Hello,

We sell toys through electronics and gift shops, and we want a palm-sized toy tank that a child drives from a phone while watching live video from it. It is a cheap product: 100,000 a year, for ages eight and up, used indoors on dry floors.

It may be at most 135 mm long, 110 mm wide and 65 mm high with the camera down. If the radio needs an aerial outside, that may reach 115 mm. The limit on mass is 190 g. It should do 0.25 m/s on a charged battery, climb a 15° ramp, turn on the spot on short carpet, and keep 4 mm clear under its belly.

The picture is 640 x 480, at up to 15 m from the phone. On command the camera must rise by at least 25 mm within 3 seconds and look up by at least 25°, so that it sees faces. It must stay up without using the battery. Children will push the camera down by hand and hold the tracks, and neither may break anything. We also want working headlamps and recording on the owner's own microSD card (15 x 11 x 1 mm).

One charge should last 24 minutes of play. Charging should take under three hours from the 5 V USB lead that we already pack, which has a 2.5 x 0.7 mm barrel plug.

The toy has to pass EN 71-1 and EN 62115, and survive a fall from a 0.7 m table.

Our factory and its neighbours do what most toy makers do: die casting, stamping, plastic and rubber moulding, wire and turned parts, board assembly, painting, printing and packing. Motors, batteries and electronic modules come from the usual catalogues.

Regards,
Product buying

---

Positions are in mm: x to the rear from midway between the axles, y to the right, z up from the floor.

**What the floor and the child ask**

I design for 168 g, a weight of 1.65 N.
- A 15° ramp takes 1.65 x sin 15° = 0.43 N from both tracks together.
- Turning on the spot is harder. With the weight on the wheels, 80 apart, belts 83.4 apart and friction of 0.75, each belt needs 0.75 x 1.65 x 40 / 83.4 = 0.59 N. I use 0.6 N a side.
- The camera head is about 12 g. On a 23 mm arm it asks 0.012 x 9.81 x 23 = 2.7 mN m; with the links I count 3.

**Decisions**

1. **Battery in front, gears behind, lift between the gears.** The cell lies low in the front with the main board over it. The two track motors lie tail to tail across the middle. Their gear trains run back along the flanks and leave 25 mm between their walls, where the lift gearbox hangs.

2. **Spur gears for the tracks.** A worm and one 3:1 stage (108:1) would need fewer gears. At 38 % efficiency it gives 0.2 x 108 x 0.38 = 8.2 mN m, or 0.44 N at the belt, and 0.23 m/s. Both are too low. Four 3:1 spur stages give 81:1 at about 81 %: 13.2 mN m, or 0.71 N a side, and 160 rpm, or 0.31 m/s. At stall the last teeth carry 53 mN m / 7.2 mm = 7.4 N, so that pair meshes over 3.2 mm; the stages before it have 1.6 mm wheels.

3. **One gearbox half, used twice.** All track shafts lie in the joint plane, so gears drop in from above and the lid is the same moulding turned over. The unit is run on the bench before it goes into the chassis.

4. **Smooth belts that slip.** A toothed belt would send the full stall torque into the gears whenever a child holds it. A smooth seat, 32.8 across, stretches the rubber belt by 2.6 %, to 1.7 N a run. At friction 0.5 it passes 2.2 N, or 41 mN m, below the 53 of a stalled motor. A belt that is 0.7 % long, relaxed by a quarter and dusty (0.3) still passes 0.8 N. Flanges on both sides cover the lugs and 0.6 mm of the band.

5. **Steel drive shafts, 2 mm.** The two belt runs pull 3.4 N at 14.7 mm from the outer bearing: 50 N mm, or 64 MPa. The bearings are moulded bores 3.5 and 6 mm long; at 160 rpm I don't pay for bushes.

6. **A four-bar lift for the camera.** A mast would lift but not tilt, and would need a second drive. A head hinged at its rear edge, 47 mm behind the lens, would be simpler, but at 20° nose-up it lifts the lens by only 16 mm. The links below lift it by 27 mm there, so it looks ahead from higher up. Two links of 27.7 and 23.2 mm, a little off a parallelogram, lift the lens by 31 mm and turn the head nose-up by 34° on one motor. The vehicle does the panning.

7. **A worm to hold it, a clutch to save it.** Spur gears alone would let the head sink or need current. The worm's lead angle is 4.8°, so it holds unpowered. Worm and wheel (36:1), two 3:1 stages and an idler to a toothed sector (2.5:1) make 810:1. That gives 67° a second, and 18 mN m at the link. But a worm that can't be driven backwards would let a child's push break teeth. A detent clutch between worm and idler slips at 15 mN m, and at 10 with the lowest bumps, over three times what the head asks.

8. **Stops without sensors.** The deck stops the head below, and a tail on the rear link meets the gear case above. The controller times the motor out while the clutch slips.

9. **Power that survives motor starts.** The budget is 3.5 W. A 450 mAh cell holds 1.67 Wh, which lasts 28 minutes. For radio and camera its voltage is stepped up to 4.7 V and down to 3.3 V, so that both tracks starting don't reset the radio. A 0.2 A resettable fuse guards each track motor, whose rated load takes 0.16 A. A 0.25 A charger needs 1.8 h plus the final taper. The slide switch connects the charge socket only when the toy is off.

10. **Card in the head, radio in the body.** The card slot opens at the head's rear, where a finger reaches it once the head is up. Eight 0.5 mm wires climb the rear link's open back. They are fixed under the shell and behind the link's web, and hang in a free loop at each pivot. A smooth shield keeps them off the sector's teeth. The aerial stands outside, at the right rear, away from the track motors and the foil cell.

11. **Fixed sleeves against hair.** Children lie on the floor beside this toy, and hair can wind round a turning hub. Low collars alone would leave 5.4 mm of each hub in the open, and windows in the drums would let hair in from outside. So a fixed sleeve on the body surrounds each hub and ends 0.4 mm from the drum, whose web is closed and dished inward to meet it. At the rear, shell and chassis carry half a sleeve each, so the gearbox still drops in with its drums on.

**How it is made**

- Shell, chassis, pods, glazing, grille, vents, wheels, drums, gear cases, front link and head: ABS, injection moulded. At 100,000 a year the tools pay, and one shot brings bosses, clips and bearings. Walls are 1.6 in the body and 1.3 in cases, pods and head, with draft.
- Gears, worm and rear link: moulded acetal, for teeth and bores that rub.
- Lenses: moulded polycarbonate, amber and red.
- Belts: EPDM of 70 Shore A, pressed as closed loops.
- Axles and pivot pins: cold-headed steel, knurled where they are pressed in, nickel plated.
- Three boards: FR4, placed and soldered.
- Bought: three brushed motors, cell, camera, WiFi module, aerial, LEDs, switch, sockets and plugs, dowels, and 26 tapping screws.

**Order of assembly**

1. Push the idler axles into the chassis and press on their drums. Fit switch board and cell.
2. Load the track gearbox, close it, press on its drums and run it. Screw it in.
3. Fit the main board; plug in cell, switch and track motors.
4. Build the lift in its case.
5. Cement the trim to the shell, fit headlamps and aerial, and screw in the lift from below.
6. Pin the head floor to the links, fit its board and lead, then housing, camera plugs and cap.
7. Plug in the shell's leads, which have loops that let it lift by 60 mm, and close the body with two screws from below.
8. Cement the wheels to the drums and stretch on the belts.

For service the belts come off first, since the pods reach 0.6 mm under their edges. Two screws then open the body, every lead unplugs from the main board, and the track gearbox lifts out with its wheels.

**Check against the brief**

- Length: met, 122 of 135 over grille and aerial tip. Width: met, 97 of 110.
- Height: met, 59 of 65 folded and 101 of 115 at the aerial, on fitted belts.
- Mass: met by estimate, 168 g of 190.
- Speed: met by calculation, 0.31 m/s at 3.7 V against 0.25.
- Ramp: met by calculation, 1.4 N, less 0.5 for the axle bearings, against 0.43. Turning on carpet: to be tested; 0.71 N against 0.59 is a thin margin, and the bearings use it up. The belt's pull puts about 23 N on the four of each side; at friction 0.2 and 1 mm radius that costs 4.6 mN m, or 0.25 N. The motor can make up for it by slowing down, at about 0.18 A. If the 0.2 A fuse trips there, fuse or gear ratio must change.
- Clearance: met, 4.6 against 4 under the switch lever, the lowest point.
- Picture: met, 640 x 480. Range of 15 m: to be tested.
- Camera: met by calculation, 31 mm, 34° and 1.6 s against 25 mm, 25° and 3 s; held by the worm.
- Pushed camera: missed. The clutch gives way over most of the swing. At the very top the front link stands upright, and a push behind its pivot goes into the links and the upper stop instead. Before release, the force of a child's full push there has to be found, and links, pivot pins and stop sized for it. The model doesn't have this yet.
- Held tracks: belt slip and fuses answer them; to be tested.
- Play time: 28 minutes by calculation; to be tested. Charging: about 2 h expected; to be tested.
- Charging plug, card slot and headlamps: met, with a 2.5 x 0.7 mm barrel socket, a microSD socket and two white LEDs. Recording on the card: to be tested.
- EN 71-1, EN 62115 and the table fall: to be tested.
- Volume: moulds and headed parts suit it. Cost: not costed.

One risk I can't accept untested: hair in the wheels. The sleeves cover the hubs, but the spokes and the drums' ribbed rims still turn in the open. Before release, a test with a lock of hair must prove that none winds in.

Weak spots that I accept for the price:
- The rear link has an estimated 3 to 4° of play, which shows in the camera's aim.
- Without encoders the tracks drift, so the app needs a trim control.
- Nothing is sealed.
- The aerial doesn't fold.

A second risk that I can't accept untested is the life of the flexing wires: the lift has to be cycled before release, and if a wire breaks, all eight need finer strands.

design.py (build123d, millimetres) builds the pieces and their assembly, and ends with product, the parts list, where each made piece names the folder of its shop programs. Its other words: bodies: what moves as one, the first standing still; joins: how the copies of a body hold; joints: a tree, each at 0 in the pose drawn; stops: copies that meet at the end of a range; loops: pins that close a linkage; couples: gears, screws, belts and cables; rolls: how it runs on the floor; cables: drawn only; order: each copy with the way it comes from, and how far; show: about six seconds of the product at work; along: threaded on before the wire is fixed; in_place: wound, tied or threaded where it sits; yearly: how many are made in a year; spec: the ratings, loads, sizes and flows of such a product; drives: what moves each axis; tools: tool points with their payload. Part 1 of 3:

FILE: design.py
import functools
import math

from build123d import *

# WiFi camera tank. x runs to the rear, the left side is -y. The head's pieces are drawn folded onto the deck.

# Moulding and fastening
DRAFT = 0.7
WALL = 1.6  # shell and chassis
THIN = 1.3  # gear cases, pods and head
GLUE = 0.05  # bond line
PILOT, CLEAR, BOSS = 1.6, 2.2, 4.2  # for 2 mm tapping screws
SMALL_PILOT, SMALL_CLEAR, SMALL_BOSS = 1.35, 2.0, 3.8  # for 1.7 mm tapping screws
PIN, PIN_TIGHT, PIN_FREE = 1.5, 1.485, 1.6
AXLE, AXLE_TIGHT, AXLE_FREE = 2.0, 1.98, 2.1
PIN_CLOSE = 1.55  # the slow bearings between clutch and head, whose play shows in the camera's aim
LEAD_IN = 0.3
# Each pressed axle, pin and motor shaft has a straight knurl whose crests bite 0.1 to 0.15 on the diameter; they are drawn smooth
PEG, PIN_SEAT = 1.5, 1.54

# Running gear; sizes along an axle count from the middle of the body
AXLE_X, AXLE_Z, AXLE_END = 40, 18.5, 41
BELT_Y, BELT_WIDE, BELT_PADS = 41.7, 7, 74
BELT_PAD, BELT_BAND, BELT_LUG = 0.3, 1.7, 1.2
# A belt is drawn as moulded, into its smooth seats. They stretch it by 2.6 %, to 1.7 N a run at 70 Shore A, and friction passes 2.2 N (0.5 on the seat).
# A belt that is 0.7 % long, has relaxed by a quarter and is dusty (0.3) still passes 0.8 N; the floor takes 0.6 N. A belt that is held slips.
BELT_TIGHT = 1.1  # the fitted belt stands this much higher than drawn
SEAT_R = AXLE_Z - BELT_PAD - BELT_BAND - BELT_LUG + BELT_TIGHT
BELT_GUIDE = 0.6  # both flanges cover the fitted belt's lugs and this much of its band
FLANGE_R = SEAT_R + BELT_LUG + BELT_GUIDE
WHEEL_OUT, WHEEL_FLANGE, WHEEL_MOUTH_R = 48.5, 45.4, 13.4
SPOKES, SPOKE_THICK = 6, 1.5
SPOKE_LINE = [(4.6, 42.9), (9, 43.8), (14.2, 46.2)]  # the dish of the spokes' faces: radius, place
DRUM_HUB, DRUM_IN, DRUM_FLANGE, DRUM_OUT = 30.9, 33.4, 36.5, 38
DRUM_R, DRUM_RIBS = 17.3, 90
SPIGOT, SPIGOT_FLAT, SPIGOT_END = 5, 2, 44
COLLAR_R, COLLAR_Y = 6, 30.6
SLEEVE_R, SLEEVE_END = 3.3, DRUM_IN - 0.4  # the fixed sleeve that keeps hair off a drum's hub: its bore's radius, and its end. The hub lands on the collar before the drum meets the sleeve
AXLE_RIB_Y = (15, 17.4)  # inner bearing of the idler axles
SHAFT_START, SHAFT_COLLAR = 10.3, (3.2, 0.8)  # the drive shaft's inner end, and its collar's diameter and width

# Body. A row is a point of the side outline in the middle (x, z) and at the flank (x, z);
# a station is a place across the body and the share of the way from the one to the other.
BODY_HALF = 29.8
SEAM_SLOPE = 0.075  # the seam rises to the rear through the drive axle
SIDE_LEAN = 0.0006  # 1 degree of draft on the flanks
BODY_STATIONS = [(0, 0), (5, 0.01), (10, 0.04), (15, 0.09), (19.5, 0.16), (23.2, 0.25), (26.1, 0.38), (28.1, 0.56), (29.3, 0.77), (BODY_HALF, 1)]
NOSE_SEAM, TAIL_SEAM = (-58.9, 11, -53.5, 11.5), (59.3, 20, 53.3, 19.5)
SHELL_ROWS = [(-58, 6, -52.7, 6), NOSE_SEAM, (-59.9, 19, -54.3, 18), (-59.6, 25, -53.6, 23), (-57.7, 30.4, -51.6, 26.6), (-54, 34.8, -48.2, 29.2),
              (-48.3, 38, -43.4, 31), (-40, 40.3, -36.5, 32.4), (-27, 42.1, -26, 33.6), (-10, 42.9, -10, 34.4), (8, 42.6, 8, 34.3), (24, 41, 23, 33),
              (36, 38.9, 34, 31.2), (45, 36.2, 42, 29.2), (52, 32, 47.5, 26.6), (57, 26.5, 51.3, 23.4), TAIL_SEAM, (60, 14, 54.2, 14)]
# The core draws straight out of the bulging nose, whose wall grows from 1.3 at the rim to 2.4 between the trim's pockets.
NOSE_FILL = [(-1.35, -1.25), (-0.35, -0.35), (0.75, 0.55), (0.6, 0.3), (0.2, 0.2), (0.1, 0.1)]  # on the wall, row by row, in the middle and at the flank
CHASSIS_ROWS = [(-59.5, 16, -54, 16), NOSE_SEAM, (-56.4, 7.9, -51.8, 9.8), (-51.5, 5.6, -48.2, 9.1), (-43, 4.1, -41, 9), (-28, 4, -28, 9), (0, 4, 0, 9), (28, 4, 28, 9),
                (43, 4.4, 40, 9.3), (52, 6.6, 47.5, 10.6), (56.8, 10.6, 51.3, 13.2), (58.7, 15.3, 52.8, 16.3), TAIL_SEAM, (59.6, 25, 53.6, 25)]
BELLY_Z, BELLY_X, CHIN_SLOPE, TAIL_SLOPE = 4, 32, 0.2, 0.3
PLATEAU_STATIONS = [(0, 0, 0), (4.4, 0.02, 0.01), (8.7, 0.08, 0.03), (12.5, 0.18, 0.08), (15.8, 0.32, 0.15), (18.3, 0.48, 0.27), (20, 0.65, 0.46), (21, 0.82, 0.72), (21.5, 1, 1)]
PLATEAU_ROWS = [(-49.8, 34.5, -28.5, 34.5), (-49.3, 37.8, -28, 36.6), (-47.9, 40.4, -27, 38.1), (-45, 42.2, -25, 39), (-39, 44, -22, 39.5), (-29, 45.7, -16, 39.7),
                (-15, 45.9, -9, 39.3), (-2, 44.6, -2, 38.3), (8, 42.8, 4, 37), (16, 40, 10, 35.2)]
DECK_Z, RAMP_X, RAMP_ANGLE = 42.3, 12.6, 36
SLOT_FRONT, SLOT_OPEN, SLOT_REAR, SLOT_HALF, SLOT_FLOOR = -21.5, -2.5, 22.8, 7.4, 36.2
GROOVE_R, GROOVE_HALF, GROOVE_Z = 3.2, 13, 43
GROOVE_LEAD = (-13, -8, 1.4)  # the slope before the groove: from x, to x, fall
PLATEAU_BLEND, HUMP_BLEND = 2, 0.8
DIMPLE_AT, DIMPLE, DIMPLE_DEEP = (-1.5, 15), 2.8, 0.2  # in the deck, one on each side
BODY_SCREWS = [(-48.7, 28), (54.6, 19.8)]  # x, and the height at which chassis and shell meet
SWITCH_X, SOCKET_X = 28.7, 23.3
EXHAUST = [(8.5, 13), (25, 13), (21.5, 19.3), (12.5, 19.3)]  # y, z

# Cabin: plan rows are x and half width at the lower level, then at the upper
HUMP_ROWS = [(58, 0, 54, 0), (56.8, 3.6, 53, 2.8), (52.5, 8.2, 49.5, 6.2), (45, 13.2, 43, 10.3), (35, 17.8, 34, 14.3), (23, 21.4, 23, 17.3), (6, 23.8, 6, 19.5)]
HUMP_LEVELS = [(24, 0), (56, 1)]
HUMP_DROP, GLAZING, GLAZING_FOOT = 0.8, 1.15, 25.8
GLAZING_LINE = [(8, 51), (22, 48.8), (30.5, 46.5), (39, 43), (46.5, 38.3), (51, 34.4), (54.5, 30.9), (57, 29.5), (60, 29)]  # x, z
HEAD_ROWS = [(-29.5, 0, -19.8, 0), (-27.7, 7, -18.5, 6.3), (-22.8, 13.3, -14.5, 11.9), (-15.5, 17.8, -8.4, 16), (-6, 20.2, 0, 18.2), (5, 20.7, 9, 18.5), (17, 20.1, 19, 17.9), (31, 18.3, 31, 16.1)]
HEAD_LEVELS = [(41, 0), (45.2, 0.02), (58.5, 1.1)]
ROOF_ROWS = [(-32, 55, 3), (-20, 57, 3), (-5, 57.9, 3.4), (10, 56.7, 3.8), (24, 53.2, 3.9), (36, 48.2, 4), (47, 40.6, 4.4), (56, 31.6, 5), (62, 24, 5.5)]  # x, z, fall over 20 across
HEAD_Z, HEAD_RAMP_X, HEAD_RAMP_ANGLE = 42.6, 11.4, 38
CAP_THICK = 1.3
CAP_PEG, CAP_HOLE = 2, 1.91  # the cap is pressed on four pegs, and a thumb under its rear edge lifts it off the head's screws
FRONT_PEGS, REAR_PEGS = ([(x, side * y, z) for side in (-1, 1)] for x, y, z in ((-8, 5.5, 53.5), (16.8, 11.5, 49.2)))  # their tips
LENS_Z, LENS_MOUTH, LENS_SEAT = 49.4, 8, -19.7
LAMP_Y, LAMP_SEAT = 9.1, -18.6
CHANNEL_FRONT, CHANNEL_HALF, CHANNEL_TOP = -9.6, 7.5, 48
HOLDER, HOLDER_LONG, CAMERA_BOARD = 8, 3.6, (8, 16, 0.8)  # the camera's square lens holder and its own board
HEAD_WINDOWS = [(-5, 19, 16), (0, 40, 8.2)]  # in the housing's roof, over board and card: from x, to x, half width
HEAD_SCREWS, HEAD_SCREW_Z = [(-9.6, -11.8), (-9.6, 11.8)], 50
ANTENNA_AT, ANTENNA_LEAN, ANTENNA_LONG = (42, 24, 35), 15, 67
STUD, STUD_LONG, STUD_GRIP, NUT_FLATS, NUT_HIGH = 4, 6.2, 3.4, 7, 2  # the antenna's M4 stud, the wall that it clamps, and its thin nut

# Trim: outlines of the right-hand pieces, as y, z
POCKET, PROUD, TRIM_GAP, RELIEF = 0.7, 0.45, 0.1, 0.25
HEADLAMP = [(27.5, 30.6), (21, 30.4), (16, 29.1), (13.4, 27), (12.3, 25.1), (26.3, 24.9)]  # a curve over the top, then the outer foot
HEADLAMP_LED = (-52.3, 19.5, 27.5)
GRILLE = [(-6.7, 14.1), (6.7, 14.1), (8.6, 26), (-8.6, 26)]
GRILLE_PEGS, GRILLE_ROWS, GRILLE_CELL = [(0, 17), (0, 23)], 9, (2.3, 0.9)
VENT, VENT_PEGS = [(12.3, 14.7), (23.8, 14.7), (24, 18.4), (12.7, 18.4)], [(15.5, 16.5), (21, 16.5)]
PEG_END = -55.5
REAR_LAMP = [(9, 26.3), (15, 25.8), (21, 26.6), (24.8, 28.5), (22, 30.7), (16.5, 31.1), (11.3, 29.4)]
REAR_PEG, REAR_POCKET, REAR_PROUD = (52, 18, 28.5), 0.65, 0.7
POD = [(-18.2, 18), (-16.6, 23.5), (-11.5, 26.5), (-4, 26.9), (5, 25.2), (13, 21.9), (16.5, 18), (13, 14.4), (5, 12), (-4, 10.7), (-11.5, 10.7), (-16.6, 13.1)]  # x, z
POD_OUT, POD_PEGS = 38.8, [(-10, 21), (4, 21)]

# Head lift: the pivots as x, z
FRONT_BASE, REAR_BASE = (10.2, 41.1), (17, 44.9)
FRONT_LUG, REAR_LUG = (-17.4, 39), (-6.2, 44.8)  # on the folded head
FRONT_TOP, HEAD_TILT = (-3.8, 65), 20
# The four pivot pins are as long as their outer bearings are wide: a flat ram presses each one flush
LINK_HALF, FORK_HALF, EAR_GAP_HALF = 5.3, 3.5, 3.5
LIFT_UP = 35  # the front link stands upright
RAIL, LINK_WINDOWS = 2.4, [(5.3, 9.6), (16.7, 20.3)]  # of the rear link
GUARD_R, GUARD_HALF, GUARD_END = 6.8, 0.4, 143  # a smooth shield that stands proud of the sector, between its teeth and the wires
WIRE_LIPS = (17.2, 19.2, -1.8)  # they keep the wires in the link: from x, to x, inner face
TAIL = [(0, 2.4), (-5.6, 3.2), (-8, 0.8), (-10, 0.8), (-10, -1.3), (-4.5, -2.6), (0, -2.6)]  # of the rear link; its flat is the upper stop

# Gears
MODULE, PINION_TEETH, WHEEL_TEETH, SECTOR_TEETH, SHIFT, BACKLASH = 0.4, 12, 36, 30, 0.3, 0.05
STAGE = WHEEL_TEETH / PINION_TEETH
CENTRES = MODULE * (PINION_TEETH + WHEEL_TEETH) / 2
WHEEL_FACE, PINION_FACE, HUB_HIGH, HUB, END_PLAY = 1.6, 2.4, 0.3, 3.5, 0.15
OUTPUT_FACE, FINAL_FACE = 3.2, 3.6  # the track's last stage: 28 MPa at a tooth's root when it stalls on a full cell
GEAR_STEP = (WHEEL_FACE + PINION_FACE) / 2
WORM_PITCH_R, WORM_LONG = 2.4, 7.5
CLUTCH_FACE, CLUTCH_R, CLUTCH_NOTCHES = 2.8, 5.3, 8
ARM_THICK, ARM_WIDE, ARM_GAP, BUMP_R, BUMP_HIGH = 0.9, 1.9, 0.25, 2.2, 0.35
SECTOR_FACE, SECTOR_COUNT, IDLER_ANGLE = 3.1, 11, -70
SECTOR_FIRST = IDLER_ANGLE - 6.5 * 360 / SECTOR_TEETH

# Motors: can diameter, size over the flats, length, boss, shaft's end
TRACK_MOTOR, LIFT_MOTOR, MOTOR_SHAFT = (10, 8, 15, 4, 4), (8, 6, 12, 3, 8), 1.0
MOTOR_TIGHT = 0.98
TRACK_RPM, TRACK_TORQUE, TRACK_STALL = 13000, 0.0002, 0.0008
LIFT_RPM, LIFT_TORQUE = 9000, 0.00007
CLUTCH_HOLD, CLUTCH_SLIP = 0.01, 0.015  # N m at the rear link, with the lowest bumps and as drawn; the head's weight asks 0.003

# Track gearbox
MOTOR_X, MOTOR_FACE_Y = AXLE_X - 4 * CENTRES, 20.5
TRACK_GEARS = [(MOTOR_X + (k + 1) * CENTRES, 22.2 - k * GEAR_STEP) for k in range(3)]  # x, and y where wheel and pinion meet
TRACK_FACES = [PINION_FACE, PINION_FACE, FINAL_FACE]
MOTOR_PINION_Y = TRACK_GEARS[0][1] - 0.2
OUTPUT_Y = TRACK_GEARS[-1][1] - (OUTPUT_FACE + FINAL_FACE) / 2 - 0.1
GEAR_PIN_LONG = 10
TROUGH_IN, TROUGH_OUT, TROUGH_NARROW, TROUGH_DEEP = 13.8, 25.7, 21, 7.9
SHAFT_SHOULDER = TROUGH_NARROW - END_PLAY - SHAFT_COLLAR[1]  # the output gear is pressed up to it
GEARBOX_SCREWS, EAR = [(x, side * y) for x, y in ((11, 9.8), (52.2, 17.5)) for side in (-1, 1)], 2  # into the chassis
CLOSING_SCREWS = [(11, 5), (45, 25.4)]  # from half to half: those on the right from above, those on the left from below
MOTOR_WINDOW, WIRE_SLOT = (7.2, 6.6), 3

# Lift gearbox
IDLER_AT = tuple(c + MODULE * (SECTOR_TEETH + WHEEL_TEETH) / 2 * f(math.radians(IDLER_ANGLE)) for c, f in zip(REAR_BASE, (math.cos, math.sin)))
CLUTCH_AT = (IDLER_AT[0] + CENTRES, IDLER_AT[1])
WORM_Z = CLUTCH_AT[1] - MODULE * (WHEEL_TEETH / 2 - SHIFT) - WORM_PITCH_R
LIFT_HALF, CHEEK_Y, LIFT_MOTOR_X = 5.5, 7.2, 37.3
WORM_WHEEL_Y = LIFT_HALF - WHEEL_FACE / 2
CLUTCH_Y, IDLER_Y = -0.6, -2.6
LIFT_OUTLINE = [(12.2, 37.5), (12.2, 28), (16.5, 23.4), (19.3, 17.6), (50.7, 17.6), (50.7, 28.4), (46.6, 28.4), (46.6, 33.2), (36.5, 41.9), (16.5, 41.9)]
LIFT_BLISTER = [(23.2, 29), (26.6, 25), (26.6, 18.9), (49.4, 18.9), (49.4, 27.1), (39, 27.1), (39, 35.8), (34.4, 40.4), (27.8, 40.4), (23.2, 35.8)]
LIFT_SCREWS = [(21.6, 20.3), (43.9, 30.4)]
LIFT_MOUNTS, LIFT_MOUNT_Z, MOUNT_EAR = [(16.5, -10.4), (31, -10.4), (16.5, 10.4), (33, 12.3)], 36, 2.6
MOUNT_CORED = [6.4, 10.6, 6.4, 9.2]  # the shell's bosses are cored up to its wall
LIFT_PINS, LIFT_PIN_LONG = [(IDLER_AT, -7), (CLUTCH_AT, -5.6)], 14  # place, and y where each begins

# Boards and cell: places on a board count from its middle
BOARD_CORNER = 1.5
MAIN_AT, MAIN_SIZE, MAIN_HOLES = (-23.5, 0, 22.5), (35, 54, 1.2), [(x, y) for x in (-8.9, 13.5) for y in (-24.2, 24.2)]  # 44 free between its posts
MODULE_AT, MODULE_COAX = (-6.7, 0), (6, 7)
SOCKET_PITCH, SOCKET_HIGH, PLUG_HIGH = 1.25, 4.2, 5.5
SOCKETS = {"left": (2, 14.7, -16), "switch": (3, 14.7, -9.9), "head": (8, 14.7, 0), "lift": (2, 14.7, 9.6), "right": (2, 14.7, 16), "lamps": (4, -14, 16)}  # ways, x, y
CELL_SOCKET_AT, CELL_NOTCH = (2.5, -21), (6, 2)
SWITCH_BOARD_AT, SWITCH_BOARD_SIZE, SWITCH_BOARD_HOLES = (25.5, 0, 12.2), (21, 18, 1.2), [(-7.9, -6), (7.9, 6)]  # it lies face down
SWITCH_PINS, SWITCH_PIN_HOLE = [(SWITCH_X - SWITCH_BOARD_AT[0], 2.5 * k) for k in (-1, 0, 1)], 0.9
SWITCH_BOARD_WIRES = [(-8.3, 1 + 2 * k) for k in range(3)]
HEAD_BOARD_AT, HEAD_BOARD_SIZE, HEAD_BOARD_HOLES = (6, 0, 49.5), (17, 31.6, 0.8), [(5.7, -12.4), (5.7, 12.4)]
CARD_TONGUE, SECTOR_NOTCH = (15.9, 7.9), (13, 3.8)  # the board's end under the card socket, and the notch in it: x, half width
HEAD_SOCKETS = {"Lead": (8, -5.2, 0), "Camera": (4, -0.5, -11.8), "Indicator": (3, -0.5, 11.8)}  # ways, x, y; they open forward
SIDE_PITCH, SIDE_MOUTH, SIDE_GRIP, SIDE_HIGH = 1, -2.6, 1.9, 2.95  # JST SH, side entry
HEAD_LEAD = ["+3V3", "GND", "SIGNAL", "SD_D0", "SD_CLK", "SD_CMD", "USB_P", "USB_M"]
LEAD_WIRE, LEAD_Y, LEAD_CLIP_X = 0.5, 1.7, (-6, -3.6)  # the head's lead runs right of the sector's shield, from a clip under the shell
CARD_SOCKET_AT = (7, 0)
CARD_WAY_X, CARD_WAY_HALF, CARD_WAY_HIGH = (20, 30), 6.5, 2  # room over the head board for a microSD card, 11 wide and 1.1 at most at its ridge
CELL_AT, CELL_SIZE, TAPE = (-20.5, 0, 7.5), (25, 42.5, 6.5), 1  # the largest pack, with protection board and wrap

# Slide switch, as sold
SLIDE_SWITCH_L = 8.5  # body length along the travel
SLIDE_SWITCH_W = 3.7  # body width
SLIDE_SWITCH_H = 3.5  # body height, along the lever
SLIDE_SWITCH_TURN = 0  # 0: lever up from the board, 90: lever level with the board
SLIDE_SWITCH_MID = 1.75  # height of the body's middle above the board
SLIDE_SWITCH_LEVER = 4  # how far the lever stands out
SLIDE_SWITCH_LEVER_X = 2  # lever size along the travel
SLIDE_SWITCH_LEVER_Y = 1.5  # lever size across
SLIDE_SWITCH_TRAVEL = 2  # travel from one position to the next
SLIDE_SWITCH_WAYS = 2  # positions
SLIDE_SWITCH_PINS = [[-2.5, 0], [0, 0], [2.5, 0]]  # pins' places on the board, x and y
SLIDE_SWITCH_PEGS = []  # x of the frame's solder legs, if it has them
SLIDE_SWITCH_PIN = 0.6  # pin width


def seam(x):
    return AXLE_Z + SEAM_SLOPE * (x - AXLE_X)


def on_head(x, z):
    turned = Vector(x - FRONT_LUG[0], 0, z - FRONT_LUG[1]).rotate(Axis.Y, HEAD_TILT)
    return FRONT_TOP[0] + turned.X, FRONT_TOP[1] + turned.Z


def rise(a, b):
    return math.degrees(math.atan2(b[1] - a[1], b[0] - a[0])) % 360


REAR_TOP = on_head(*REAR_LUG)
FRONT_LONG, REAR_LONG = math.dist(FRONT_BASE, FRONT_TOP), math.dist(REAR_BASE, REAR_TOP)
FRONT_ANGLE, REAR_ANGLE = rise(FRONT_BASE, FRONT_TOP), rise(REAR_BASE, REAR_TOP)
LIFT_DOWN = round(REAR_ANGLE - rise(REAR_BASE, REAR_LUG), 1)
SEAM_PLANE = Plane((AXLE_X, 0, AXLE_Z), z_dir=(-SEAM_SLOPE, 0, 1))
ANTENNA = Pos(ANTENNA_AT) * Rot(0, ANTENNA_LEAN, 0)
CUT, COMMON = Mode.SUBTRACT, Mode.INTERSECT
ON_BASE = (Align.CENTER, Align.CENTER, Align.MIN)
SIDES = (-1, 1)


# ---------------------------------------------------------------- Features that recur

def rod(a, b, d):
    way = Vector(b) - Vector(a)
    return Solid.make_cylinder(d / 2, way.length, Plane(a, z_dir=way))


def boss(root, tip, d):
    """A drafted boss or cored hole, d across at its tip."""
    way = Vector(tip) - Vector(root)
    return Solid.make_cone(d / 2 + way.length * math.tan(math.radians(DRAFT)), d / 2, way.length, Plane(root, z_dir=way))


def pilot(mouth, floor, d):
    """A cored hole for a tapping screw, d across at its mouth."""
    return boss(mouth, floor, d - 2 * math.dist(mouth, floor) * math.tan(math.radians(DRAFT)))


def pin_bore(at, mouth, end, d):
    """A bore across the toy at an x, z place, with a lead-in at its mouth."""
    long, wide = abs(end - mouth), d / 2 + LEAD_IN * math.tan(math.radians(30))
    return Plane((at[0], mouth, at[1]), z_dir=(0, end - mouth, 0)) * turned([(0, -0.1), (wide, -0.1), (wide, 0), (d / 2, LEAD_IN), (d / 2, long), (0, long)])


def block(x0, x1, y0, y1, z0, z1):
    return Solid.make_box(abs(x1 - x0), abs(y1 - y0), abs(z1 - z0), Plane((min(x0, x1), min(y0, y1), min(z0, z1))))


def inset(points, by):
    """A closed outline moved inward."""
    ring = [Vector(p) for p in points]
    hand = math.copysign(1, sum(a.cross(b).Z for a, b in zip(ring, ring[1:] + ring[:1])))
    moved = []
    for before, p, after in zip(ring[-1:] + ring[:-1], ring, ring[1:] + ring[:1]):
        m, n = (Vector(0, 0, hand).cross(way).normalized() for way in (p - before, after - p))
        moved.append(tuple(p + (m + n) * (by / (1 + m.dot(n))))[:2])
    return moved


def drafted(outline, axis, root, tip):
    """An outline at tip, drawn along y or z to root, where it is larger by the draft."""
    wider = inset(outline, -abs(tip - root) * math.tan(math.radians(DRAFT)))
    place = {"y": lambda u, v, w: (u, w, v), "z": lambda u, v, w: (u, v, w)}[axis]
    return Solid.make_loft([Wire.make_polygon([place(u, v, w) for u, v in points]) for points, w in ((wider, root), (outline, tip))], ruled=True)


def rib(u0, u1, v0, v1, root, tip, axis="z"):
    return drafted([(u0, v0), (u1, v0), (u1, v1), (u0, v1)], axis, root, tip)


def across(outline, half=40):
    """An x, z outline drawn right across the toy."""
    return Solid.extrude(Face(Wire.make_polygon([(x, -half, z) for x, z in outline])), (0, 2 * half, 0))


def chords(points):
    run = [0]
    for a, b in zip(points, points[1:]):
        run.append(run[-1] + math.dist(a[:2], b[:2]))
    return run


def square_to(line, k):
    """The direction of a line of points at its k-th point."""
    back, on = line[k] - line[max(k - 1, 0)], line[min(k + 1, len(line) - 1)] - line[k]
    return (back * on.length ** 2 + on * back.length ** 2 if back.length and on.length else back + on).normalized()


def hull(rows, stations, depth=0.0, lean=0.0):
    """A smooth body lofted across the toy, with its skin sunk by depth."""
    hand = math.copysign(1, rows[len(rows) // 2][1] - rows[0][1])
    stations = [(-s[0], *s[1:]) for s in stations[:0:-1]] + stations
    grid = [[Vector(xm + (xf - xm) * s[1], s[0], zm + (zf - zm) * s[-1]) for xm, zm, xf, zf in rows] for s in stations]
    sections = []
    for j, line in enumerate(grid):
        points = []
        for k, p in enumerate(line):
            q = p - square_to(line, k).cross(square_to([other[k] for other in grid], j)).normalized() * hand * depth
            y = p.Y - math.copysign(1, p.Y) * depth if j in (0, len(grid) - 1) else q.Y
            points.append(Vector(q.X, y * (1 - lean * (q.Z - seam(q.X))), q.Z))
        sections.append(Wire([Edge.make_spline(points, parameters=chords(rows)), Edge.make_line(points[-1], points[0])]))
    return Solid.make_loft(sections)


def plan(half, z, depth=0.0, knots=None):
    """A symmetric plan outline, open end closed by a line, moved inward by depth."""
    line = [Vector(x, -y, z) for x, y in half[:0:-1]] + [Vector(x, y, z) for x, y in half]
    hand = Vector(0, 0, math.copysign(depth, half[-1][0] - half[0][0]) * math.copysign(1, depth))
    points = [p + square_to(line, k).cross(hand) for k, p in enumerate(line)]
    run = knots or chords(half)
    return Wire([Edge.make_spline(points, parameters=[-s for s in run[:0:-1]] + run), Edge.make_line(points[-1], points[0])])


def walls(rows, levels, depth=0.0):
    """The leaning walls of head or hump."""
    return Solid.make_loft([plan([(x0 + (x1 - x0) * f, y0 + (y1 - y0) * f) for x0, y0, x1, y1 in rows], z, depth, chords(rows)) for z, f in levels], ruled=True)


@functools.cache
def roof(depth=0.0):
    """All under the crowned roof that head and hump share."""
    spine, half, sections = [Vector(x, 0, z) for x, z, _ in ROOF_ROWS], 26, []
    for k, (_, _, fall) in enumerate(ROOF_ROWS):
        x, _, z = spine[k] + square_to(spine, k).cross(Vector(0, -depth, 0))
        edge = z - fall * (half / 20) ** 2
        corners = [(x, half, edge), (x, half, 8), (x, -half, 8), (x, -half, edge)]
        sections.append(Wire([Edge.make_three_point_arc(corners[-1], (x, 0, z), corners[0]), *(Edge.make_line(a, b) for a, b in zip(corners, corners[1:]))]))
    return Solid.make_loft(sections)


def over(z, x, angle, lift=0.0):
    """All above a level z that turns into a ramp at x."""
    x, z = x - lift * math.tan(math.radians(angle / 2)), z + lift
    return across([(-45, z), (x, z), (x + 35, z + 35 * math.tan(math.radians(angle))), (-45, 75)])


def under_ramp(depth=0.0):
    slope, x = math.tan(math.radians(RAMP_ANGLE)), RAMP_X + depth / math.sin(math.radians(RAMP_ANGLE))
    return across([(x - 30, DECK_Z - 30 * slope), (70, DECK_Z - 30 * slope), (70, DECK_Z + 30 * slope), (x + 30, DECK_Z + 30 * slope)])


# ---------------------------------------------------------------- Upper shell and its trim

@functools.cache
def skin(depth=0.0):
    return hull(SHELL_ROWS, BODY_STATIONS, depth, SIDE_LEAN)


def under_antenna(depth=0.0):
    """All below the antenna's leaning seat, or below a level under it."""
    return ANTENNA * block(-12, 12, -12, 12, -15, -depth)


def nut_pocket():
    """It keeps the antenna's nut from turning."""
    x, y, z = ANTENNA_AT
    return rib(x - 5.4, x + 3.1, y - NUT_FLATS / 2 - 0.02, y + NUT_FLATS / 2 + 0.02, z - 8.5, z - 1.5) & under_antenna(STUD_GRIP)


def hump(depth=0.0):
    with BuildPart() as form:
        add(walls(HUMP_ROWS, HUMP_LEVELS, GLAZING + depth) & roof(HUMP_DROP + depth) & under_ramp(depth))
        if not depth:  # brow and rim
            fillet(form.faces().filter_by(GeomType.PLANE, reverse=True).sort_by(Axis.Z)[-1].edges(), HUMP_BLEND)
    return form.part


@functools.cache
def shell_form(depth=0.0):
    """The upper shell's outside, or the same form at a depth under it."""
    filled = [(xm + middle, zm, xf + flank, zf) for (xm, zm, xf, zf), (middle, flank) in zip(SHELL_ROWS, NOSE_FILL)] + SHELL_ROWS[len(NOSE_FILL):]
    x, y, z = ANTENNA_AT
    recess = Solid.make_loft([plan([row[:2] for row in HEAD_ROWS], level, -gap - depth) for level, gap in ((39, 0.3), (60, 0.8))], ruled=True)
    with BuildPart() as form:
        add(hull(filled, BODY_STATIONS, depth, SIDE_LEAN) if depth else skin())
        add(hull(PLATEAU_ROWS, PLATEAU_STATIONS, depth))  # plateau on the hood
        if not depth:
            fillet(max(form.edges(), key=lambda edge: edge.bounding_box().min.Z), PLATEAU_BLEND)
        add(recess & over(DECK_Z, RAMP_X, RAMP_ANGLE, -depth), mode=CUT)  # deck for the folded head
        add(hump(depth))
        if not depth:  # antenna seat
            add(boss((x, y, z - 7), (x, y, z + 2), 8.6) & under_antenna())
            add(boss((x, y, z + 6), (x, y, z - 2), 9) - under_antenna(), mode=CUT)
        add(rod((REAR_LUG[0], -GROOVE_HALF - depth, GROOVE_Z), (REAR_LUG[0], GROOVE_HALF + depth, GROOVE_Z), 2 * (GROOVE_R + depth)) - block(-20, 10, -20, 20, GROOVE_Z, 60), mode=CUT)
        x0, x1, low = GROOVE_LEAD
        add(across([(x0, DECK_Z - depth), (x1, DECK_Z - low - depth), (x1, DECK_Z + 1), (x0, DECK_Z + 1)], GROOVE_HALF + depth), mode=CUT)
        if depth:  # trough under the folded links
            add(rib(SLOT_FRONT - depth, SLOT_OPEN - WALL + depth, -SLOT_HALF - depth, SLOT_HALF + depth, 48, SLOT_FLOOR - depth), mode=CUT)
    return form.part


def link_slot():
    """The trough for the links, open below at its rear."""
    return rib(SLOT_FRONT, SLOT_REAR, -SLOT_HALF, SLOT_HALF, 56, SLOT_FLOOR - 3) - block(SLOT_FRONT - 2, SLOT_OPEN + 0.2, -10, 10, 30, SLOT_FLOOR)


def tongue(gap, y0, y1):
    """The chassis' round-topped tongue at a front axle."""
    with BuildPart() as shape:
        with BuildSketch(Plane.XZ.offset(-y0)):
            with Locations((-AXLE_X, AXLE_Z)):
                Circle(COLLAR_R + 0.5 + gap)
                Trapezoid(2 * (COLLAR_R + 0.8 + gap), 7, 87, align=(Align.CENTER, Align.MAX))
        extrude(amount=y0 - y1)
    return shape.part


def collar(x, side, keep=Keep.BOTH):
    """The slightly coned ring round an axle, with the sleeve round the drum's hub; shell and chassis each keep half of the rear one."""
    ring = Plane((x, 0, AXLE_Z), x_dir=(0, 0, 1), z_dir=(0, side, 0)) * turned([(0, BODY_HALF - 0.6), (COLLAR_R, BODY_HALF - 0.6), (COLLAR_R, COLLAR_Y - 0.15), (SLEEVE_R + THIN + 0.05, COLLAR_Y - 0.1),
        (SLEEVE_R + THIN, SLEEVE_END), (SLEEVE_R + 0.05, SLEEVE_END), (SLEEVE_R, COLLAR_Y - 0.07), (0.8, COLLAR_Y), (0, COLLAR_Y)])
    return ring if keep == Keep.BOTH else ring.solid().split(SEAM_PLANE, keep)


def axle_notches():
    return [tongue(0.2, side * 26, side * 33) for side in SIDES] + [rod((AXLE_X, side * 27, AXLE_Z), (AXLE_X, side * 33, AXLE_Z), AXLE + 1) for side in SIDES]


def nose_prism(name, side=1, gap=0.0):
    """The outline of a headlamp, a vent or the grille, drawn through the nose."""
    corners = [(side * y, z) for y, z in inset({"headlamp": HEADLAMP, "grille": GRILLE, "vent": VENT}[name], -gap)]
    with BuildPart() as prism:
        with BuildSketch(Plane.YZ.offset(-63)) as outline:
            if name == "headlamp":
                with BuildLine():
                    Spline(*corners[:-1])
                    Polyline(*corners[-2:], corners[0])
                make_face()
            else:
                Polygon(*corners[::side], align=None)
            fillet(outline.vertices(), gap + (0.8 if name == "grille" else 0.35))
        extrude(amount=14, dir=(1, 0, 0))
    return prism.part


def tail_prism(side, gap=0.0, start=62):
    outline = Edge.make_spline([(start, side * y, z) for y, z in inset(REAR_LAMP, -gap)], periodic=True)
    return Solid.extrude(Face(Wire([outline])), (48 - start, 0, 0))


def tail_peg(side, play=0.0):
    x, y, z = REAR_PEG
    return rod((60, side * y, z), (x - 10 * play, side * y, z), PEG + play)


def nose_holes():
    x, y, z = HEADLAMP_LED
    pegs = GRILLE_PEGS + [(side * y, z) for y, z in VENT_PEGS for side in SIDES]
    return [rod((-62, y, z), (PEG_END + 1.5, y, z), PEG + 0.1) for y, z in pegs] + [rod((-62, side * y, z), (x + 0.3, side * y, z), 3.1) for side in SIDES]


def pod_holes(side):
    return [rod((x, side * 33, z), (x, side * 27.5, z), PEG + 0.1) for x, z in POD_PEGS]


@functools.cache
def make_upper_shell():
    led_x, led_y, led_z = HEADLAMP_LED
    x, y, z = ANTENNA_AT
    bosses = [((x, 0, z), 8.2) for x, z in BODY_SCREWS] + [((x, y, LIFT_MOUNT_Z), deep) for (x, y), deep in zip(LIFT_MOUNTS, MOUNT_CORED)]
    with BuildPart() as room:
        add(shell_form(WALL))
        add([boss((x, y, z + 14), (x, y, z), BOSS + 0.2) for (x, y, z), _ in bosses], mode=CUT)  # screw bosses
        add(rib(BODY_SCREWS[1][0] + 1, 60, -0.6, 0.6, 32, seam(60) + 0.6), mode=CUT)  # web of the rear boss
        add([rib(-60, led_x, side * led_y - 2.7, side * led_y + 2.7, 38, led_z - 2.6) for side in SIDES], mode=CUT)  # lamp holders
        add(rib(x - 6.6, x + 4.8, y - 5, BODY_HALF, z + 5, z - 8) - under_antenna(STUD_GRIP + NUT_HIGH), mode=CUT)  # pad under the antenna
        add([rib(*LEAD_CLIP_X, LEAD_Y + side * 1.2, LEAD_Y + side * 2.4, SLOT_FLOOR, SLOT_FLOOR - WALL - 2.2) for side in SIDES], mode=CUT)  # clip for the head's lead
    with BuildPart() as shell:
        add(shell_form())
        split(bisect_by=SEAM_PLANE, keep=Keep.TOP)
        add([collar(AXLE_X, side, Keep.TOP) for side in SIDES])
        add(room.part, mode=CUT)
        add(link_slot(), mode=CUT)
        add(axle_notches(), mode=CUT)
        add([nose_prism(name, side, TRIM_GAP) - skin(POCKET) for name, side in (("grille", 1), ("vent", -1), ("vent", 1), ("headlamp", -1), ("headlamp", 1))], mode=CUT)
        add([tail_prism(side, TRIM_GAP) - skin(REAR_POCKET) for side in SIDES], mode=CUT)
        add(nose_holes() + [hole for side in SIDES for hole in (*pod_holes(side), tail_peg(side, 0.1))], mode=CUT)
        add(nut_pocket(), mode=CUT)
        with BuildSketch(Plane.XY.offset(z + 2)):  # the leaning stud's hole, drawn upright
            with Locations((x - STUD_GRIP / 2 * math.sin(math.radians(ANTENNA_LEAN)), y)):
                SlotOverall(STUD + 1.15, STUD + 0.1)
        extrude(amount=-7, mode=CUT)
        add([boss((DIMPLE_AT[0], side * DIMPLE_AT[1], DECK_Z + 1), (DIMPLE_AT[0], side * DIMPLE_AT[1], DECK_Z - DIMPLE_DEEP), DIMPLE) for side in SIDES], mode=CUT)
        add([pilot((x, y, z), (x, y, z + deep), PILOT) for (x, y, z), deep in bosses], mode=CUT)
    return shell.part


def nose_insert(name, side, pegs):
    with BuildPart() as insert:
        add(nose_prism(name, side) & skin(-PROUD))
        add(skin(POCKET - GLUE), mode=CUT)
        for y, z in pegs:
            add(rod((-62, side * y, z), (PEG_END, side * y, z), PEG) & skin(POCKET / 2))
    return insert.part


@functools.cache
def make_right_headlamp():
    return nose_insert("headlamp", 1, [])


@functools.cache
def make_right_vent():
    (y0, z0), (y1, _), (_, z1), _ = VENT
    with BuildPart() as vent:
        add(nose_insert("vent", 1, VENT_PEGS))
        add([block(-63, -52, y0 + 0.9, y1 - 0.5, z - 0.3, z + 0.3) - skin(RELIEF - PROUD) for z in (z0 + (z1 - z0) * k / 3 for k in (1, 2))], mode=CUT)  # louvres
    return vent.part


def make_grille():
    wide, high = GRILLE_CELL
    field = [(y, min(z, 25.2)) for y, z in GRILLE]
    with BuildPart() as relief:
        with BuildSketch(Plane.YZ.offset(-63)):
            with Locations(*[(wide * (k + row % 2 / 2), 16.2 + row * high) for row in range(GRILLE_ROWS) for k in range(-3, 4)]):
                SlotOverall(wide - 0.35, high - 0.35)  # mesh
            Polygon(*inset(field, 1.6), align=None, mode=COMMON)
            with BuildSketch(mode=Mode.PRIVATE) as frame:  # groove round the mesh
                Polygon(*inset(field, 0.8), align=None)
                fillet(frame.vertices(), 1)
                offset(amount=-0.4, mode=CUT)
            add(frame.sketch)
        extrude(amount=6, dir=(1, 0, 0))
        add(skin(RELIEF - PROUD), mode=CUT)
    with BuildPart() as grille:
        add(nose_insert("grille", 1, GRILLE_PEGS))
        add(relief.part, mode=CUT)
    return grille.part


@functools.cache
def make_right_rear_lamp():
    with BuildPart() as lamp:
        add(tail_prism(1) & skin(-REAR_PROUD))
        add(skin(REAR_POCKET - GLUE), mode=CUT)
        add(tail_peg(1) & skin())
    return lamp.part


def glazing_top(lower=0.0):
    """All under the glazing's upper edge; a white rim shows above it."""
    line = [Vector(x, -30, z - lower) for x, z in GLAZING_LINE]
    corners = [line[-1], (line[-1].X, -30, 10), (line[0].X, -30, 10), line[0]]
    return Solid.extrude(Face(Wire([Edge.make_spline(line), *(Edge.make_line(a, b) for a, b in zip(corners, corners[1:]))])), (0, 60, 0))


def make_hump_glazing():
    with BuildPart() as glazing:
        add(walls(HUMP_ROWS, HUMP_LEVELS) & glazing_top() & under_ramp())
        add(walls(HUMP_ROWS, HUMP_LEVELS, GLAZING - GLUE), mode=CUT)
        add(skin(-GLUE), mode=CUT)
        add([block(0, RAMP_X - 0.3, -30, 30, 30, 50), block(40, 62, -30, 30, 20, GLAZING_FOOT)], mode=CUT)  # blunt tips
    return glazing.part


def pod_form(depth, y0, y1, draft=1.5):
    """The pod's teardrop between two places across, narrowing outward."""
    lean = math.tan(math.radians(draft))
    outlines = [Edge.make_spline([(x, y, z) for x, z in inset(POD, depth + lean * (y - BODY_HALF))], periodic=True, parameters=chords(POD + POD[:1])) for y in (y0, y1)]
    return Solid.make_loft([Wire([outline.trim(k / 8, (k + 1) / 8) for k in range(8)]) for outline in outlines], ruled=True)


@functools.cache
def make_right_pod():
    back = BODY_HALF + GLUE
    with BuildPart() as pod:
        add(pod_form(0, back, POD_OUT))
        fillet(pod.faces().sort_by(Axis.Y)[-1].edges(), 1)
        add(pod_form(-0.9, back, back + THIN, 12))  # bead round its foot
        add(pod_form(THIN, back, POD_OUT - THIN), mode=CUT)
        for x, z in POD_PEGS:
            add(boss((x, POD_OUT - THIN, z), (x, back - 2, z), PEG - 0.05))
    return pod.part


def left_hand(right):
    with BuildPart() as left:
        add(right)
        mirror(about=Plane.XZ, mode=Mode.REPLACE)
    return left.part


def make_left_headlamp():
    return left_hand(make_right_headlamp())


def make_left_vent():
    return left_hand(make_right_vent())


def make_left_rear_lamp():
    return left_hand(make_right_rear_lamp())


def make_left_pod():
    return left_hand(make_right_pod())


# ---------------------------------------------------------------- Chassis

@functools.cache
def tub(depth=0.0):
    return hull(CHASSIS_ROWS, BODY_STATIONS, depth, -SIDE_LEAN)


@functools.cache
def chassis_form(depth=0.0):
    """The chassis' outside, or the same form at a depth under it."""
    with BuildPart() as form:
        add(tub(depth))
        for way, slope in ((-1, CHIN_SLOPE), (1, TAIL_SLOPE)):  # the belly turns up at both ends
            z = BELLY_Z + depth * math.hypot(1, slope)
            add(across([(way * (BELLY_X - 10), z - 10 * slope), (way * (BELLY_X + 35), z - 10 * slope), (way * (BELLY_X + 35), z + 35 * slope)]), mode=CUT)
    return form.part


def screw_wells(depth=0.0):
    return [boss((x, 0, 2), (x, 0, z - WALL + depth), 4.2 + 1.6 * depth) for x, z in BODY_SCREWS]


def exhaust(side, gap=0.0, start=62):
    """The outline of a mock exhaust, drawn through the tail."""
    return Solid.extrude(Face(Wire.make_polygon([(start, side * y, z) for y, z in inset(EXHAUST, -gap)])), (51 - start, 0, 0))


def idler_bore(side):
    return rod((-AXLE_X, side * 33, AXLE_Z), (-AXLE_X, side * (AXLE_RIB_Y[0] - 0.5), AXLE_Z), AXLE_FREE)


@functools.cache
def make_chassis():
    main = [(MAIN_AT[0] + x, y, MAIN_AT[2]) for x, y in MAIN_HOLES]
    gearbox = [(x, y, AXLE_Z - EAR) for x, y in GEARBOX_SCREWS]
    switch = [(SWITCH_BOARD_AT[0] + x, -y, SWITCH_BOARD_AT[2] - SWITCH_BOARD_SIZE[2]) for x, y in SWITCH_BOARD_HOLES]
    (cell_x, _, cell_z), (cell_wide, cell_long, _) = CELL_AT, CELL_SIZE
    key_x, key_y, key_z = MOTOR_WINDOW[0] / 2 - 0.1, MOTOR_WINDOW[1] / 2 - 0.1, AXLE_Z - TRACK_MOTOR[1] / 2
    with BuildPart() as inside:  # all
        add(screw_wells(WALL))
        add([boss((x, y, 3), (x, y, z), BOSS - 0.2) for x, y, z in main + gearbox])
        add([boss((x, y, 3), (x, y, z), SMALL_BOSS) for x, y, z in switch])
        add(rib(cell_x - 10, cell_x + 10, -16, 16, 3, cell_z - TAPE))  # flat for the cell's tape
        add([rib(x - 0.5, x + 0.5, -8, 8, 3, cell_z + 3) for x in (cell_x + way * (cell_wide / 2 + 1.1) for way in SIDES)])
        for side in SIDES:
            add(rib(MOTOR_X - key_x, MOTOR_X + key_x, side * (key_y - 1), side * key_y, 3, key_z))  # keys that locate the gearbox
            add(rib(-AXLE_X - 2.8, -AXLE_X + 2.8, side * AXLE_RIB_Y[0], side * AXLE_RIB_Y[1], 3, AXLE_Z + 2.8))
            add([rib(x - 0.45, x + 0.45, side * (AXLE_RIB_Y[1] - 0.5), side * (BODY_HALF - 1.1), 3, AXLE_Z + 2) for x in (-AXLE_X - 2.3, -AXLE_X + 2.3)])  # webs that brace it
            for x in (-26, 36):  # ribs that locate the shell
                add(rib(x - 0.5, x + 0.5, side * 26.3, side * (BODY_HALF - WALL - 0.15), 3, seam(x) + 2))
                add(rib(x - 0.5, x + 0.5, side * 26.3, side * (BODY_HALF - 0.8), 3, seam(x) - 0.3))
        add(chassis_form(WALL / 2) + block(-60, 60, 0.9 - BODY_HALF, BODY_HALF - 0.9, 16, 40), mode=COMMON)
    with BuildPart() as chassis:
        add(chassis_form())
        split(bisect_by=SEAM_PLANE, keep=Keep.BOTTOM)
        add([collar(AXLE_X, side, Keep.BOTTOM) for side in SIDES])
        add(chassis_form(WALL), mode=CUT)
        add(inside.part)
        for side in SIDES:
            add(tongue(0, side * 27, side * 31) & rib(-50, -30, side * (BODY_HALF - WALL + 0.3), side * (BODY_HALF - 0.35), 8, 27))
            add(collar(-AXLE_X, side))
            add([idler_bore(side), rod((AXLE_X, side * 27, AXLE_Z), (AXLE_X, side * 33, AXLE_Z), AXLE + 1)], mode=CUT)
            add(exhaust(side) - tub(0.5), mode=CUT)
        add(screw_wells(), mode=CUT)
        add([rod((x, 0, z - 3), (x, 0, z), CLEAR) for x, z in BODY_SCREWS], mode=CUT)
        add([pilot((x, y, z), (x, y, z - (8 if x < 50 else 4.8)), PILOT) for x, y, z in main + gearbox], mode=CUT)
        add([pilot((x, y, z), (x, y, z - 4.8), SMALL_PILOT) for x, y, z in switch], mode=CUT)
        with BuildSketch(Plane.XY.offset(BELLY_Z - 1)):
            with Locations((SWITCH_X, 0)):
                RectangleRounded(2.5, 5, 0.5)
            with Locations((SOCKET_X, 0)):
                Circle(2.2)
        extrude(amount=WALL + 1.3, mode=CUT)
    return chassis.part


# ---------------------------------------------------------------- Wheels and belts; a wheel's z runs outward along its axle

def keyed(d, z0, z1):
    """The spigot, or its socket, with the flat that keys wheel and drum."""
    return rod((0, 0, z0), (0, 0, z1), d) - block(SPIGOT_FLAT + (d - SPIGOT) / 2, d, -d, d, z0, z1)


def dish(lift, thick):
    """The dished sheet in which the spokes lie."""
    with BuildPart() as sheet:
        with BuildSketch(Plane.XZ):
            with BuildLine():
                top = ThreePointArc(*[(r, z + lift) for r, z in SPOKE_LINE])
                back = ThreePointArc(*[(r, z + lift - thick) for r, z in SPOKE_LINE])
                Line(top @ 0, back @ 0)
                Line(top @ 1, back @ 1)
            make_face()
        revolve(axis=Axis.Z)
    return sheet.part


def make_wheel():
    with BuildPart() as spoke:
        with BuildSketch(Plane.XY.offset(DRUM_OUT)):
            with BuildLine():
                ThreePointArc((4.4, 1.5), (8, 1.3), (14.5, 2.7))
                Polyline((14.5, 2.7), (14.5, -2.7))
                ThreePointArc((14.5, -2.7), (8, -1.3), (4.4, -1.5))
                Line((4.4, -1.5), (4.4, 1.5))
            make_face()
        extrude(amount=12)
        add(dish(0, SPOKE_THICK), mode=COMMON)
        add(drafted([(7.2, -0.15), (13.1, -0.6), (13.1, 0.6), (7.2, 0.15)], "z", 48, 42) & dish(0.6, 1), mode=CUT)  # flute
        add([rod((12.2, y, 44.4), (12.2, y, 45.6), 1) for y in (-1.35, 1.35)] + [rod((6.1, 0, 42.4), (6.1, 0, 43.6), 1)])  # bolt heads
    with BuildPart() as wheel:
        with BuildSketch(Plane.XZ) as section:
            Polygon((15, DRUM_OUT + GLUE), (SEAT_R - 0.05, DRUM_OUT + GLUE), (SEAT_R + 0.05, WHEEL_FLANGE), (FLANGE_R, WHEEL_FLANGE), (FLANGE_R - 0.05, WHEEL_OUT), (15.7, WHEEL_OUT),
                    (15.3, 47.3), (WHEEL_MOUTH_R, 47), (WHEEL_MOUTH_R, 45.5), (14.85, 45.5), align=None)
            fillet([v for v in section.vertices() if v.X > 17 and v.Y > 48], 0.9)
            with BuildLine():  # hub with its domed cap
                Polyline((3.2, 45.7), (3.2, 45.1), (3.9, 45.1), (4.3, 44.6), (4.4, 43.2), (5.5, 43), (5.5, 41.3), (0, 41.3), (0, 46.3))
                TangentArc((0, 46.3), (3.2, 45.7), tangent=(1, 0))
            make_face()
        revolve(axis=Axis.Z)
        with PolarLocations(0, SPOKES):
            add(spoke.part)
        add(keyed(SPIGOT + 0.1, 41.3, SPIGOT_END + 0.2), mode=CUT)
    return wheel.part


def make_drum():
    pitch, web = 360 / DRUM_RIBS, DRUM_FLANGE - 0.2
    ribs = [tuple(Vector(DRUM_R - deep, 0).rotate(Axis.Z, pitch * (k + f)))[:2] for k in range(DRUM_RIBS) for deep, f in ((0.65, 0), (0.05, 0.2), (0.05, 0.48), (0.65, 0.68))]
    with BuildPart() as drum:
        add(drafted(ribs, "z", web, DRUM_IN))
        add(boss((0, 0, DRUM_IN), (0, 0, web), 30.8), mode=CUT)
        with BuildSketch(Plane.XZ):  # hub, closed web dished toward the fixed sleeve, belt flange, and the pilot for the wheel's barrel
            Polygon((0, DRUM_HUB), (2.9, DRUM_HUB), (2.95, DRUM_IN), (11.8, DRUM_IN), (12.8, web), (DRUM_R, web), (FLANGE_R, DRUM_FLANGE + 0.3), (FLANGE_R, DRUM_OUT), (14.9, DRUM_OUT), (14.85, DRUM_OUT + 1), (14.6, DRUM_OUT + 1.3),
                    (13.8, DRUM_OUT + 1.3), (13.7, web + THIN), (11.9, web + THIN), (10.9, DRUM_IN + THIN), (3, DRUM_IN + THIN), (2.9, 41.25), (0, 41.25), align=None)
        revolve(axis=Axis.Z)
        add(keyed(SPIGOT, 41.25, SPIGOT_END))
        add(rod((0, 0, DRUM_HUB), (0, 0, AXLE_END), AXLE_TIGHT), mode=CUT)  # the axle bottoms here, which sets the end float
        add(boss((0, 0, SPIGOT_END), (0, 0, AXLE_END + THIN), AXLE), mode=CUT)
        add(Solid.make_cone(1.3, 0.9, 0.4, Plane.XY.offset(DRUM_HUB)), mode=CUT)  # lead-in
    return drum.part


def make_belt():
    back, inside = AXLE_Z - BELT_PAD, AXLE_Z - BELT_PAD - BELT_BAND
    loop, places = 4 * AXLE_X + 2 * math.pi * AXLE_Z, []
    for k in range(BELT_PADS // 2):  # a place lies on the line of the axles, and its y points outward
        run = loop * k / BELT_PADS
        place = Location((run - AXLE_X, 0)) if run <= 2 * AXLE_X else Location((AXLE_X, 0), -math.degrees((run - 2 * AXLE_X) / AXLE_Z))
        places += [place, Location((0, 0), 180) * place]
    with BuildPart() as belt:
        with BuildSketch():
            SlotCenterToCenter(2 * AXLE_X, 2 * AXLE_Z)
            SlotCenterToCenter(2 * AXLE_X, 2 * inside, mode=CUT)
            with Locations(*places):
                Polygon((-0.2, back), (0.2, back), (0.45, AXLE_Z + 0.1), (-0.45, AXLE_Z + 0.1), align=None, mode=CUT)  # grooves between the pads
                Polygon((-0.4, inside - BELT_LUG), (0.4, inside - BELT_LUG), (1, inside + 0.1), (-1, inside + 0.1), align=None)  # lugs, from edge to edge
        extrude(amount=BELT_WIDE / 2, both=True)
    return belt.part


def pin_profile(d, z0, z1, head=0.0):
    """Radius and place round a wire pin with pointed ends, and a head if it has one."""
    r, point = d / 2, 0.12 * d
    start = [(0, z0 - 0.8), (head / 2 - 0.2, z0 - 0.8), (head / 2, z0 - 0.6), (head / 2, z0), (r, z0)] if head else [(0, z0), (r - point, z0), (r, z0 + 2 * point)]
    return start + [(r, z1 - 2 * point), (r - point, z1), (0, z1)]


def pivot_profile(d, half):
    """A pivot pin: pointed at the end that leads, flat at the one that is pressed flush."""
    return [(0, -half), (d / 2 - 0.1, -half), (d / 2, 0.1 - half)] + pin_profile(d, -half, half)[-3:]

def shaft_profile():
    plain, (d, wide) = pin_profile(AXLE, SHAFT_START, AXLE_END), SHAFT_COLLAR
    return plain[:3] + [(AXLE / 2, SHAFT_SHOULDER), (d / 2, SHAFT_SHOULDER), (d / 2, SHAFT_SHOULDER + wide), (AXLE / 2, SHAFT_SHOULDER + wide)] + plain[3:]


PROFILES = {"idler_axle": pin_profile(AXLE, AXLE_RIB_Y[0] - 0.2, AXLE_END, 3.5), "drive_shaft": shaft_profile(), "base_pivot_pin": pivot_profile(PIN, CHEEK_Y),
            "lift_pivot_pin": pivot_profile(AXLE, CHEEK_Y), "front_pivot_pin": pivot_profile(PIN, LINK_HALF), "rear_pivot_pin": pivot_profile(PIN, CHANNEL_HALF + THIN)}


def turned(profile):
    with BuildPart() as piece:
        with BuildSketch(Plane.XZ):
            Polygon(*profile, align=None)
        revolve(axis=Axis.Z)
    return piece.part


def make_idler_axle():
    return turned(PROFILES["idler_axle"])


def make_drive_shaft():
    return turned(PROFILES["drive_shaft"])


def make_base_pivot_pin():
    return turned(PROFILES["base_pivot_pin"])


def make_lift_pivot_pin():
    return turned(PROFILES["lift_pivot_pin"])


def make_front_pivot_pin():
    return turned(PROFILES["front_pivot_pin"])


def make_rear_pivot_pin():
    return turned(PROFILES["rear_pivot_pin"])


# ---------------------------------------------------------------- Gears, all

def teeth(count, shift, first=0.0, only=0):
    """Involute teeth of 20 degrees, the first at that angle; with only, a sector of so many."""
    pitch, pressure = MODULE * count / 2, math.radians(20)
    base, root, tip = pitch * math.cos(pressure), pitch - MODULE * (1.25 - shift), pitch + MODULE * (1 + shift - (0.1 if count == PINION_TEETH else 0))
    involute = lambda a: math.tan(a) - a
    half = lambda r: (MODULE * (math.pi / 2 + 2 * shift * math.tan(pressure)) - BACKLASH / 2) / (2 * pitch) + involute(pressure) - involute(math.acos(min(base / r, 1)))
    edges, last = [], None
    for k in range(only or count):
        at = lambda r, way: Vector(r, 0).rotate(Axis.Z, first + 360 * k / count + way * math.degrees(half(r)))
        flanks = [[at(r, way) for r in (root, (root + 2 * tip) / 3 - 0.15, tip)] for way in SIDES]
        start = start if k else flanks[0][0]
        edges += [Edge.make_line(last, flanks[0][0])] if k else []
        edges += [Edge.make_three_point_arc(*flanks[0]), Edge.make_line(flanks[0][2], flanks[1][2]), Edge.make_three_point_arc(*flanks[1][::-1])]
        last = flanks[1][0]
    return Face(Wire(edges + ([Edge.make_line(last, (0, 0)), Edge.make_line((0, 0), start)] if only else [Edge.make_line(last, start)])))


def wheel_teeth(z0, z1):
    return Solid.extrude(Pos(0, 0, z0) * teeth(WHEEL_TEETH, -SHIFT), (0, 0, z1 - z0))


def pinion_teeth(z0, z1):
    return Solid.extrude(Pos(0, 0, z0) * teeth(PINION_TEETH, SHIFT, 180 / PINION_TEETH), (0, 0, z1 - z0))


def bore(d, z0, z1):
    """A bore with a lead-in at both ends."""
    return turned([(0, z0), (d / 2 + 0.15, z0), (d / 2, z0 + 0.25), (d / 2, z1 - 0.25), (d / 2 + 0.15, z1), (0, z1)])


def blind_bore(d, z0, z1):
    """A bore with a lead-in, and a floor on which the motor's shaft stops."""
    return turned([(0, z0), (d / 2 + 0.15, z0), (d / 2, z0 + LEAD_IN), (d / 2, z1), (0, z1)])


def compound_gear(face):
    with BuildPart() as gear:
        add(wheel_teeth(0, WHEEL_FACE))
        add(pinion_teeth(-face, 0))
        Cylinder(HUB / 2, WHEEL_FACE + HUB_HIGH, align=ON_BASE)
        add(bore(PIN_FREE, -face, WHEEL_FACE + HUB_HIGH), mode=CUT)
    return gear.part


def make_compound_gear():
    return compound_gear(PINION_FACE)


def make_final_gear():
    return compound_gear(FINAL_FACE)


def make_motor_pinion():
    floor = MOTOR_FACE_Y + TRACK_MOTOR[4] - MOTOR_PINION_Y
    with BuildPart() as pinion:
        add(pinion_teeth(0, PINION_FACE))
        add(rod((0, 0, PINION_FACE), (0, 0, floor + 0.8), HUB))
        add(blind_bore(MOTOR_TIGHT, 0, floor), mode=CUT)
    return pinion.part


def make_output_gear():
    z0, z1 = TROUGH_IN + END_PLAY - OUTPUT_Y, SHAFT_SHOULDER - OUTPUT_Y
    with BuildPart() as gear:
        add(wheel_teeth(0, OUTPUT_FACE))
        add(boss((0, 0, OUTPUT_FACE), (0, 0, WHEEL_FACE), 10.6), mode=CUT)  # cored between hub and rim
        add([boss((0, 0, 0.8), (0, 0, z), 3.7) for z in (z0, z1)])
        add(bore(AXLE_TIGHT, z0, z1), mode=CUT)
    return gear.part


def make_idler_gear():
    top = WORM_WHEEL_Y - GEAR_STEP - PINION_FACE - END_PLAY - IDLER_Y
    with BuildPart() as gear:
        add(wheel_teeth(0, WHEEL_FACE))
        add(rod((0, 0, -0.4), (0, 0, top), HUB))
        add(bore(PIN_CLOSE, -0.4, top), mode=CUT)
    return gear.part


def make_clutch_wheel():
    """The outer half of the slip clutch: a ring of shallow notches inside a wheel."""
    with BuildPart() as wheel:
        add(wheel_teeth(0, CLUTCH_FACE))
        with BuildSketch():
            Circle(CLUTCH_R)
            with PolarLocations(CLUTCH_R + BUMP_HIGH - BUMP_R, CLUTCH_NOTCHES):
                Circle(BUMP_R + 0.02)
        extrude(amount=ARM_WIDE, mode=CUT)
        add(bore(PIN_FREE, ARM_WIDE, CLUTCH_FACE), mode=CUT)
    return wheel.part


def make_clutch_pinion():
    """The inner half: two springy arms whose bumps ride out of the notches. One leads and one trails, so it slips alike both ways."""
    with BuildPart() as pinion:
        add(pinion_teeth(-PINION_FACE, 0))
        with BuildSketch():
            Circle(CLUTCH_R - ARM_GAP)
            with PolarLocations(CLUTCH_R + BUMP_HIGH - BUMP_R, 2, 90):
                Circle(BUMP_R)
            Circle(CLUTCH_R - ARM_GAP - ARM_THICK, mode=CUT)
            Polygon((0, 0), (4, -8), (8, 0), (4, 8), align=None, mode=CUT)  # frees the arms' tips
            Rectangle(CLUTCH_R - 0.7, 1.6, align=(Align.MAX, Align.CENTER))  # their common root
            Circle(3)
        extrude(amount=ARM_WIDE)
        add(bore(PIN_CLOSE, -PINION_FACE, ARM_WIDE), mode=CUT)
    return pinion.part
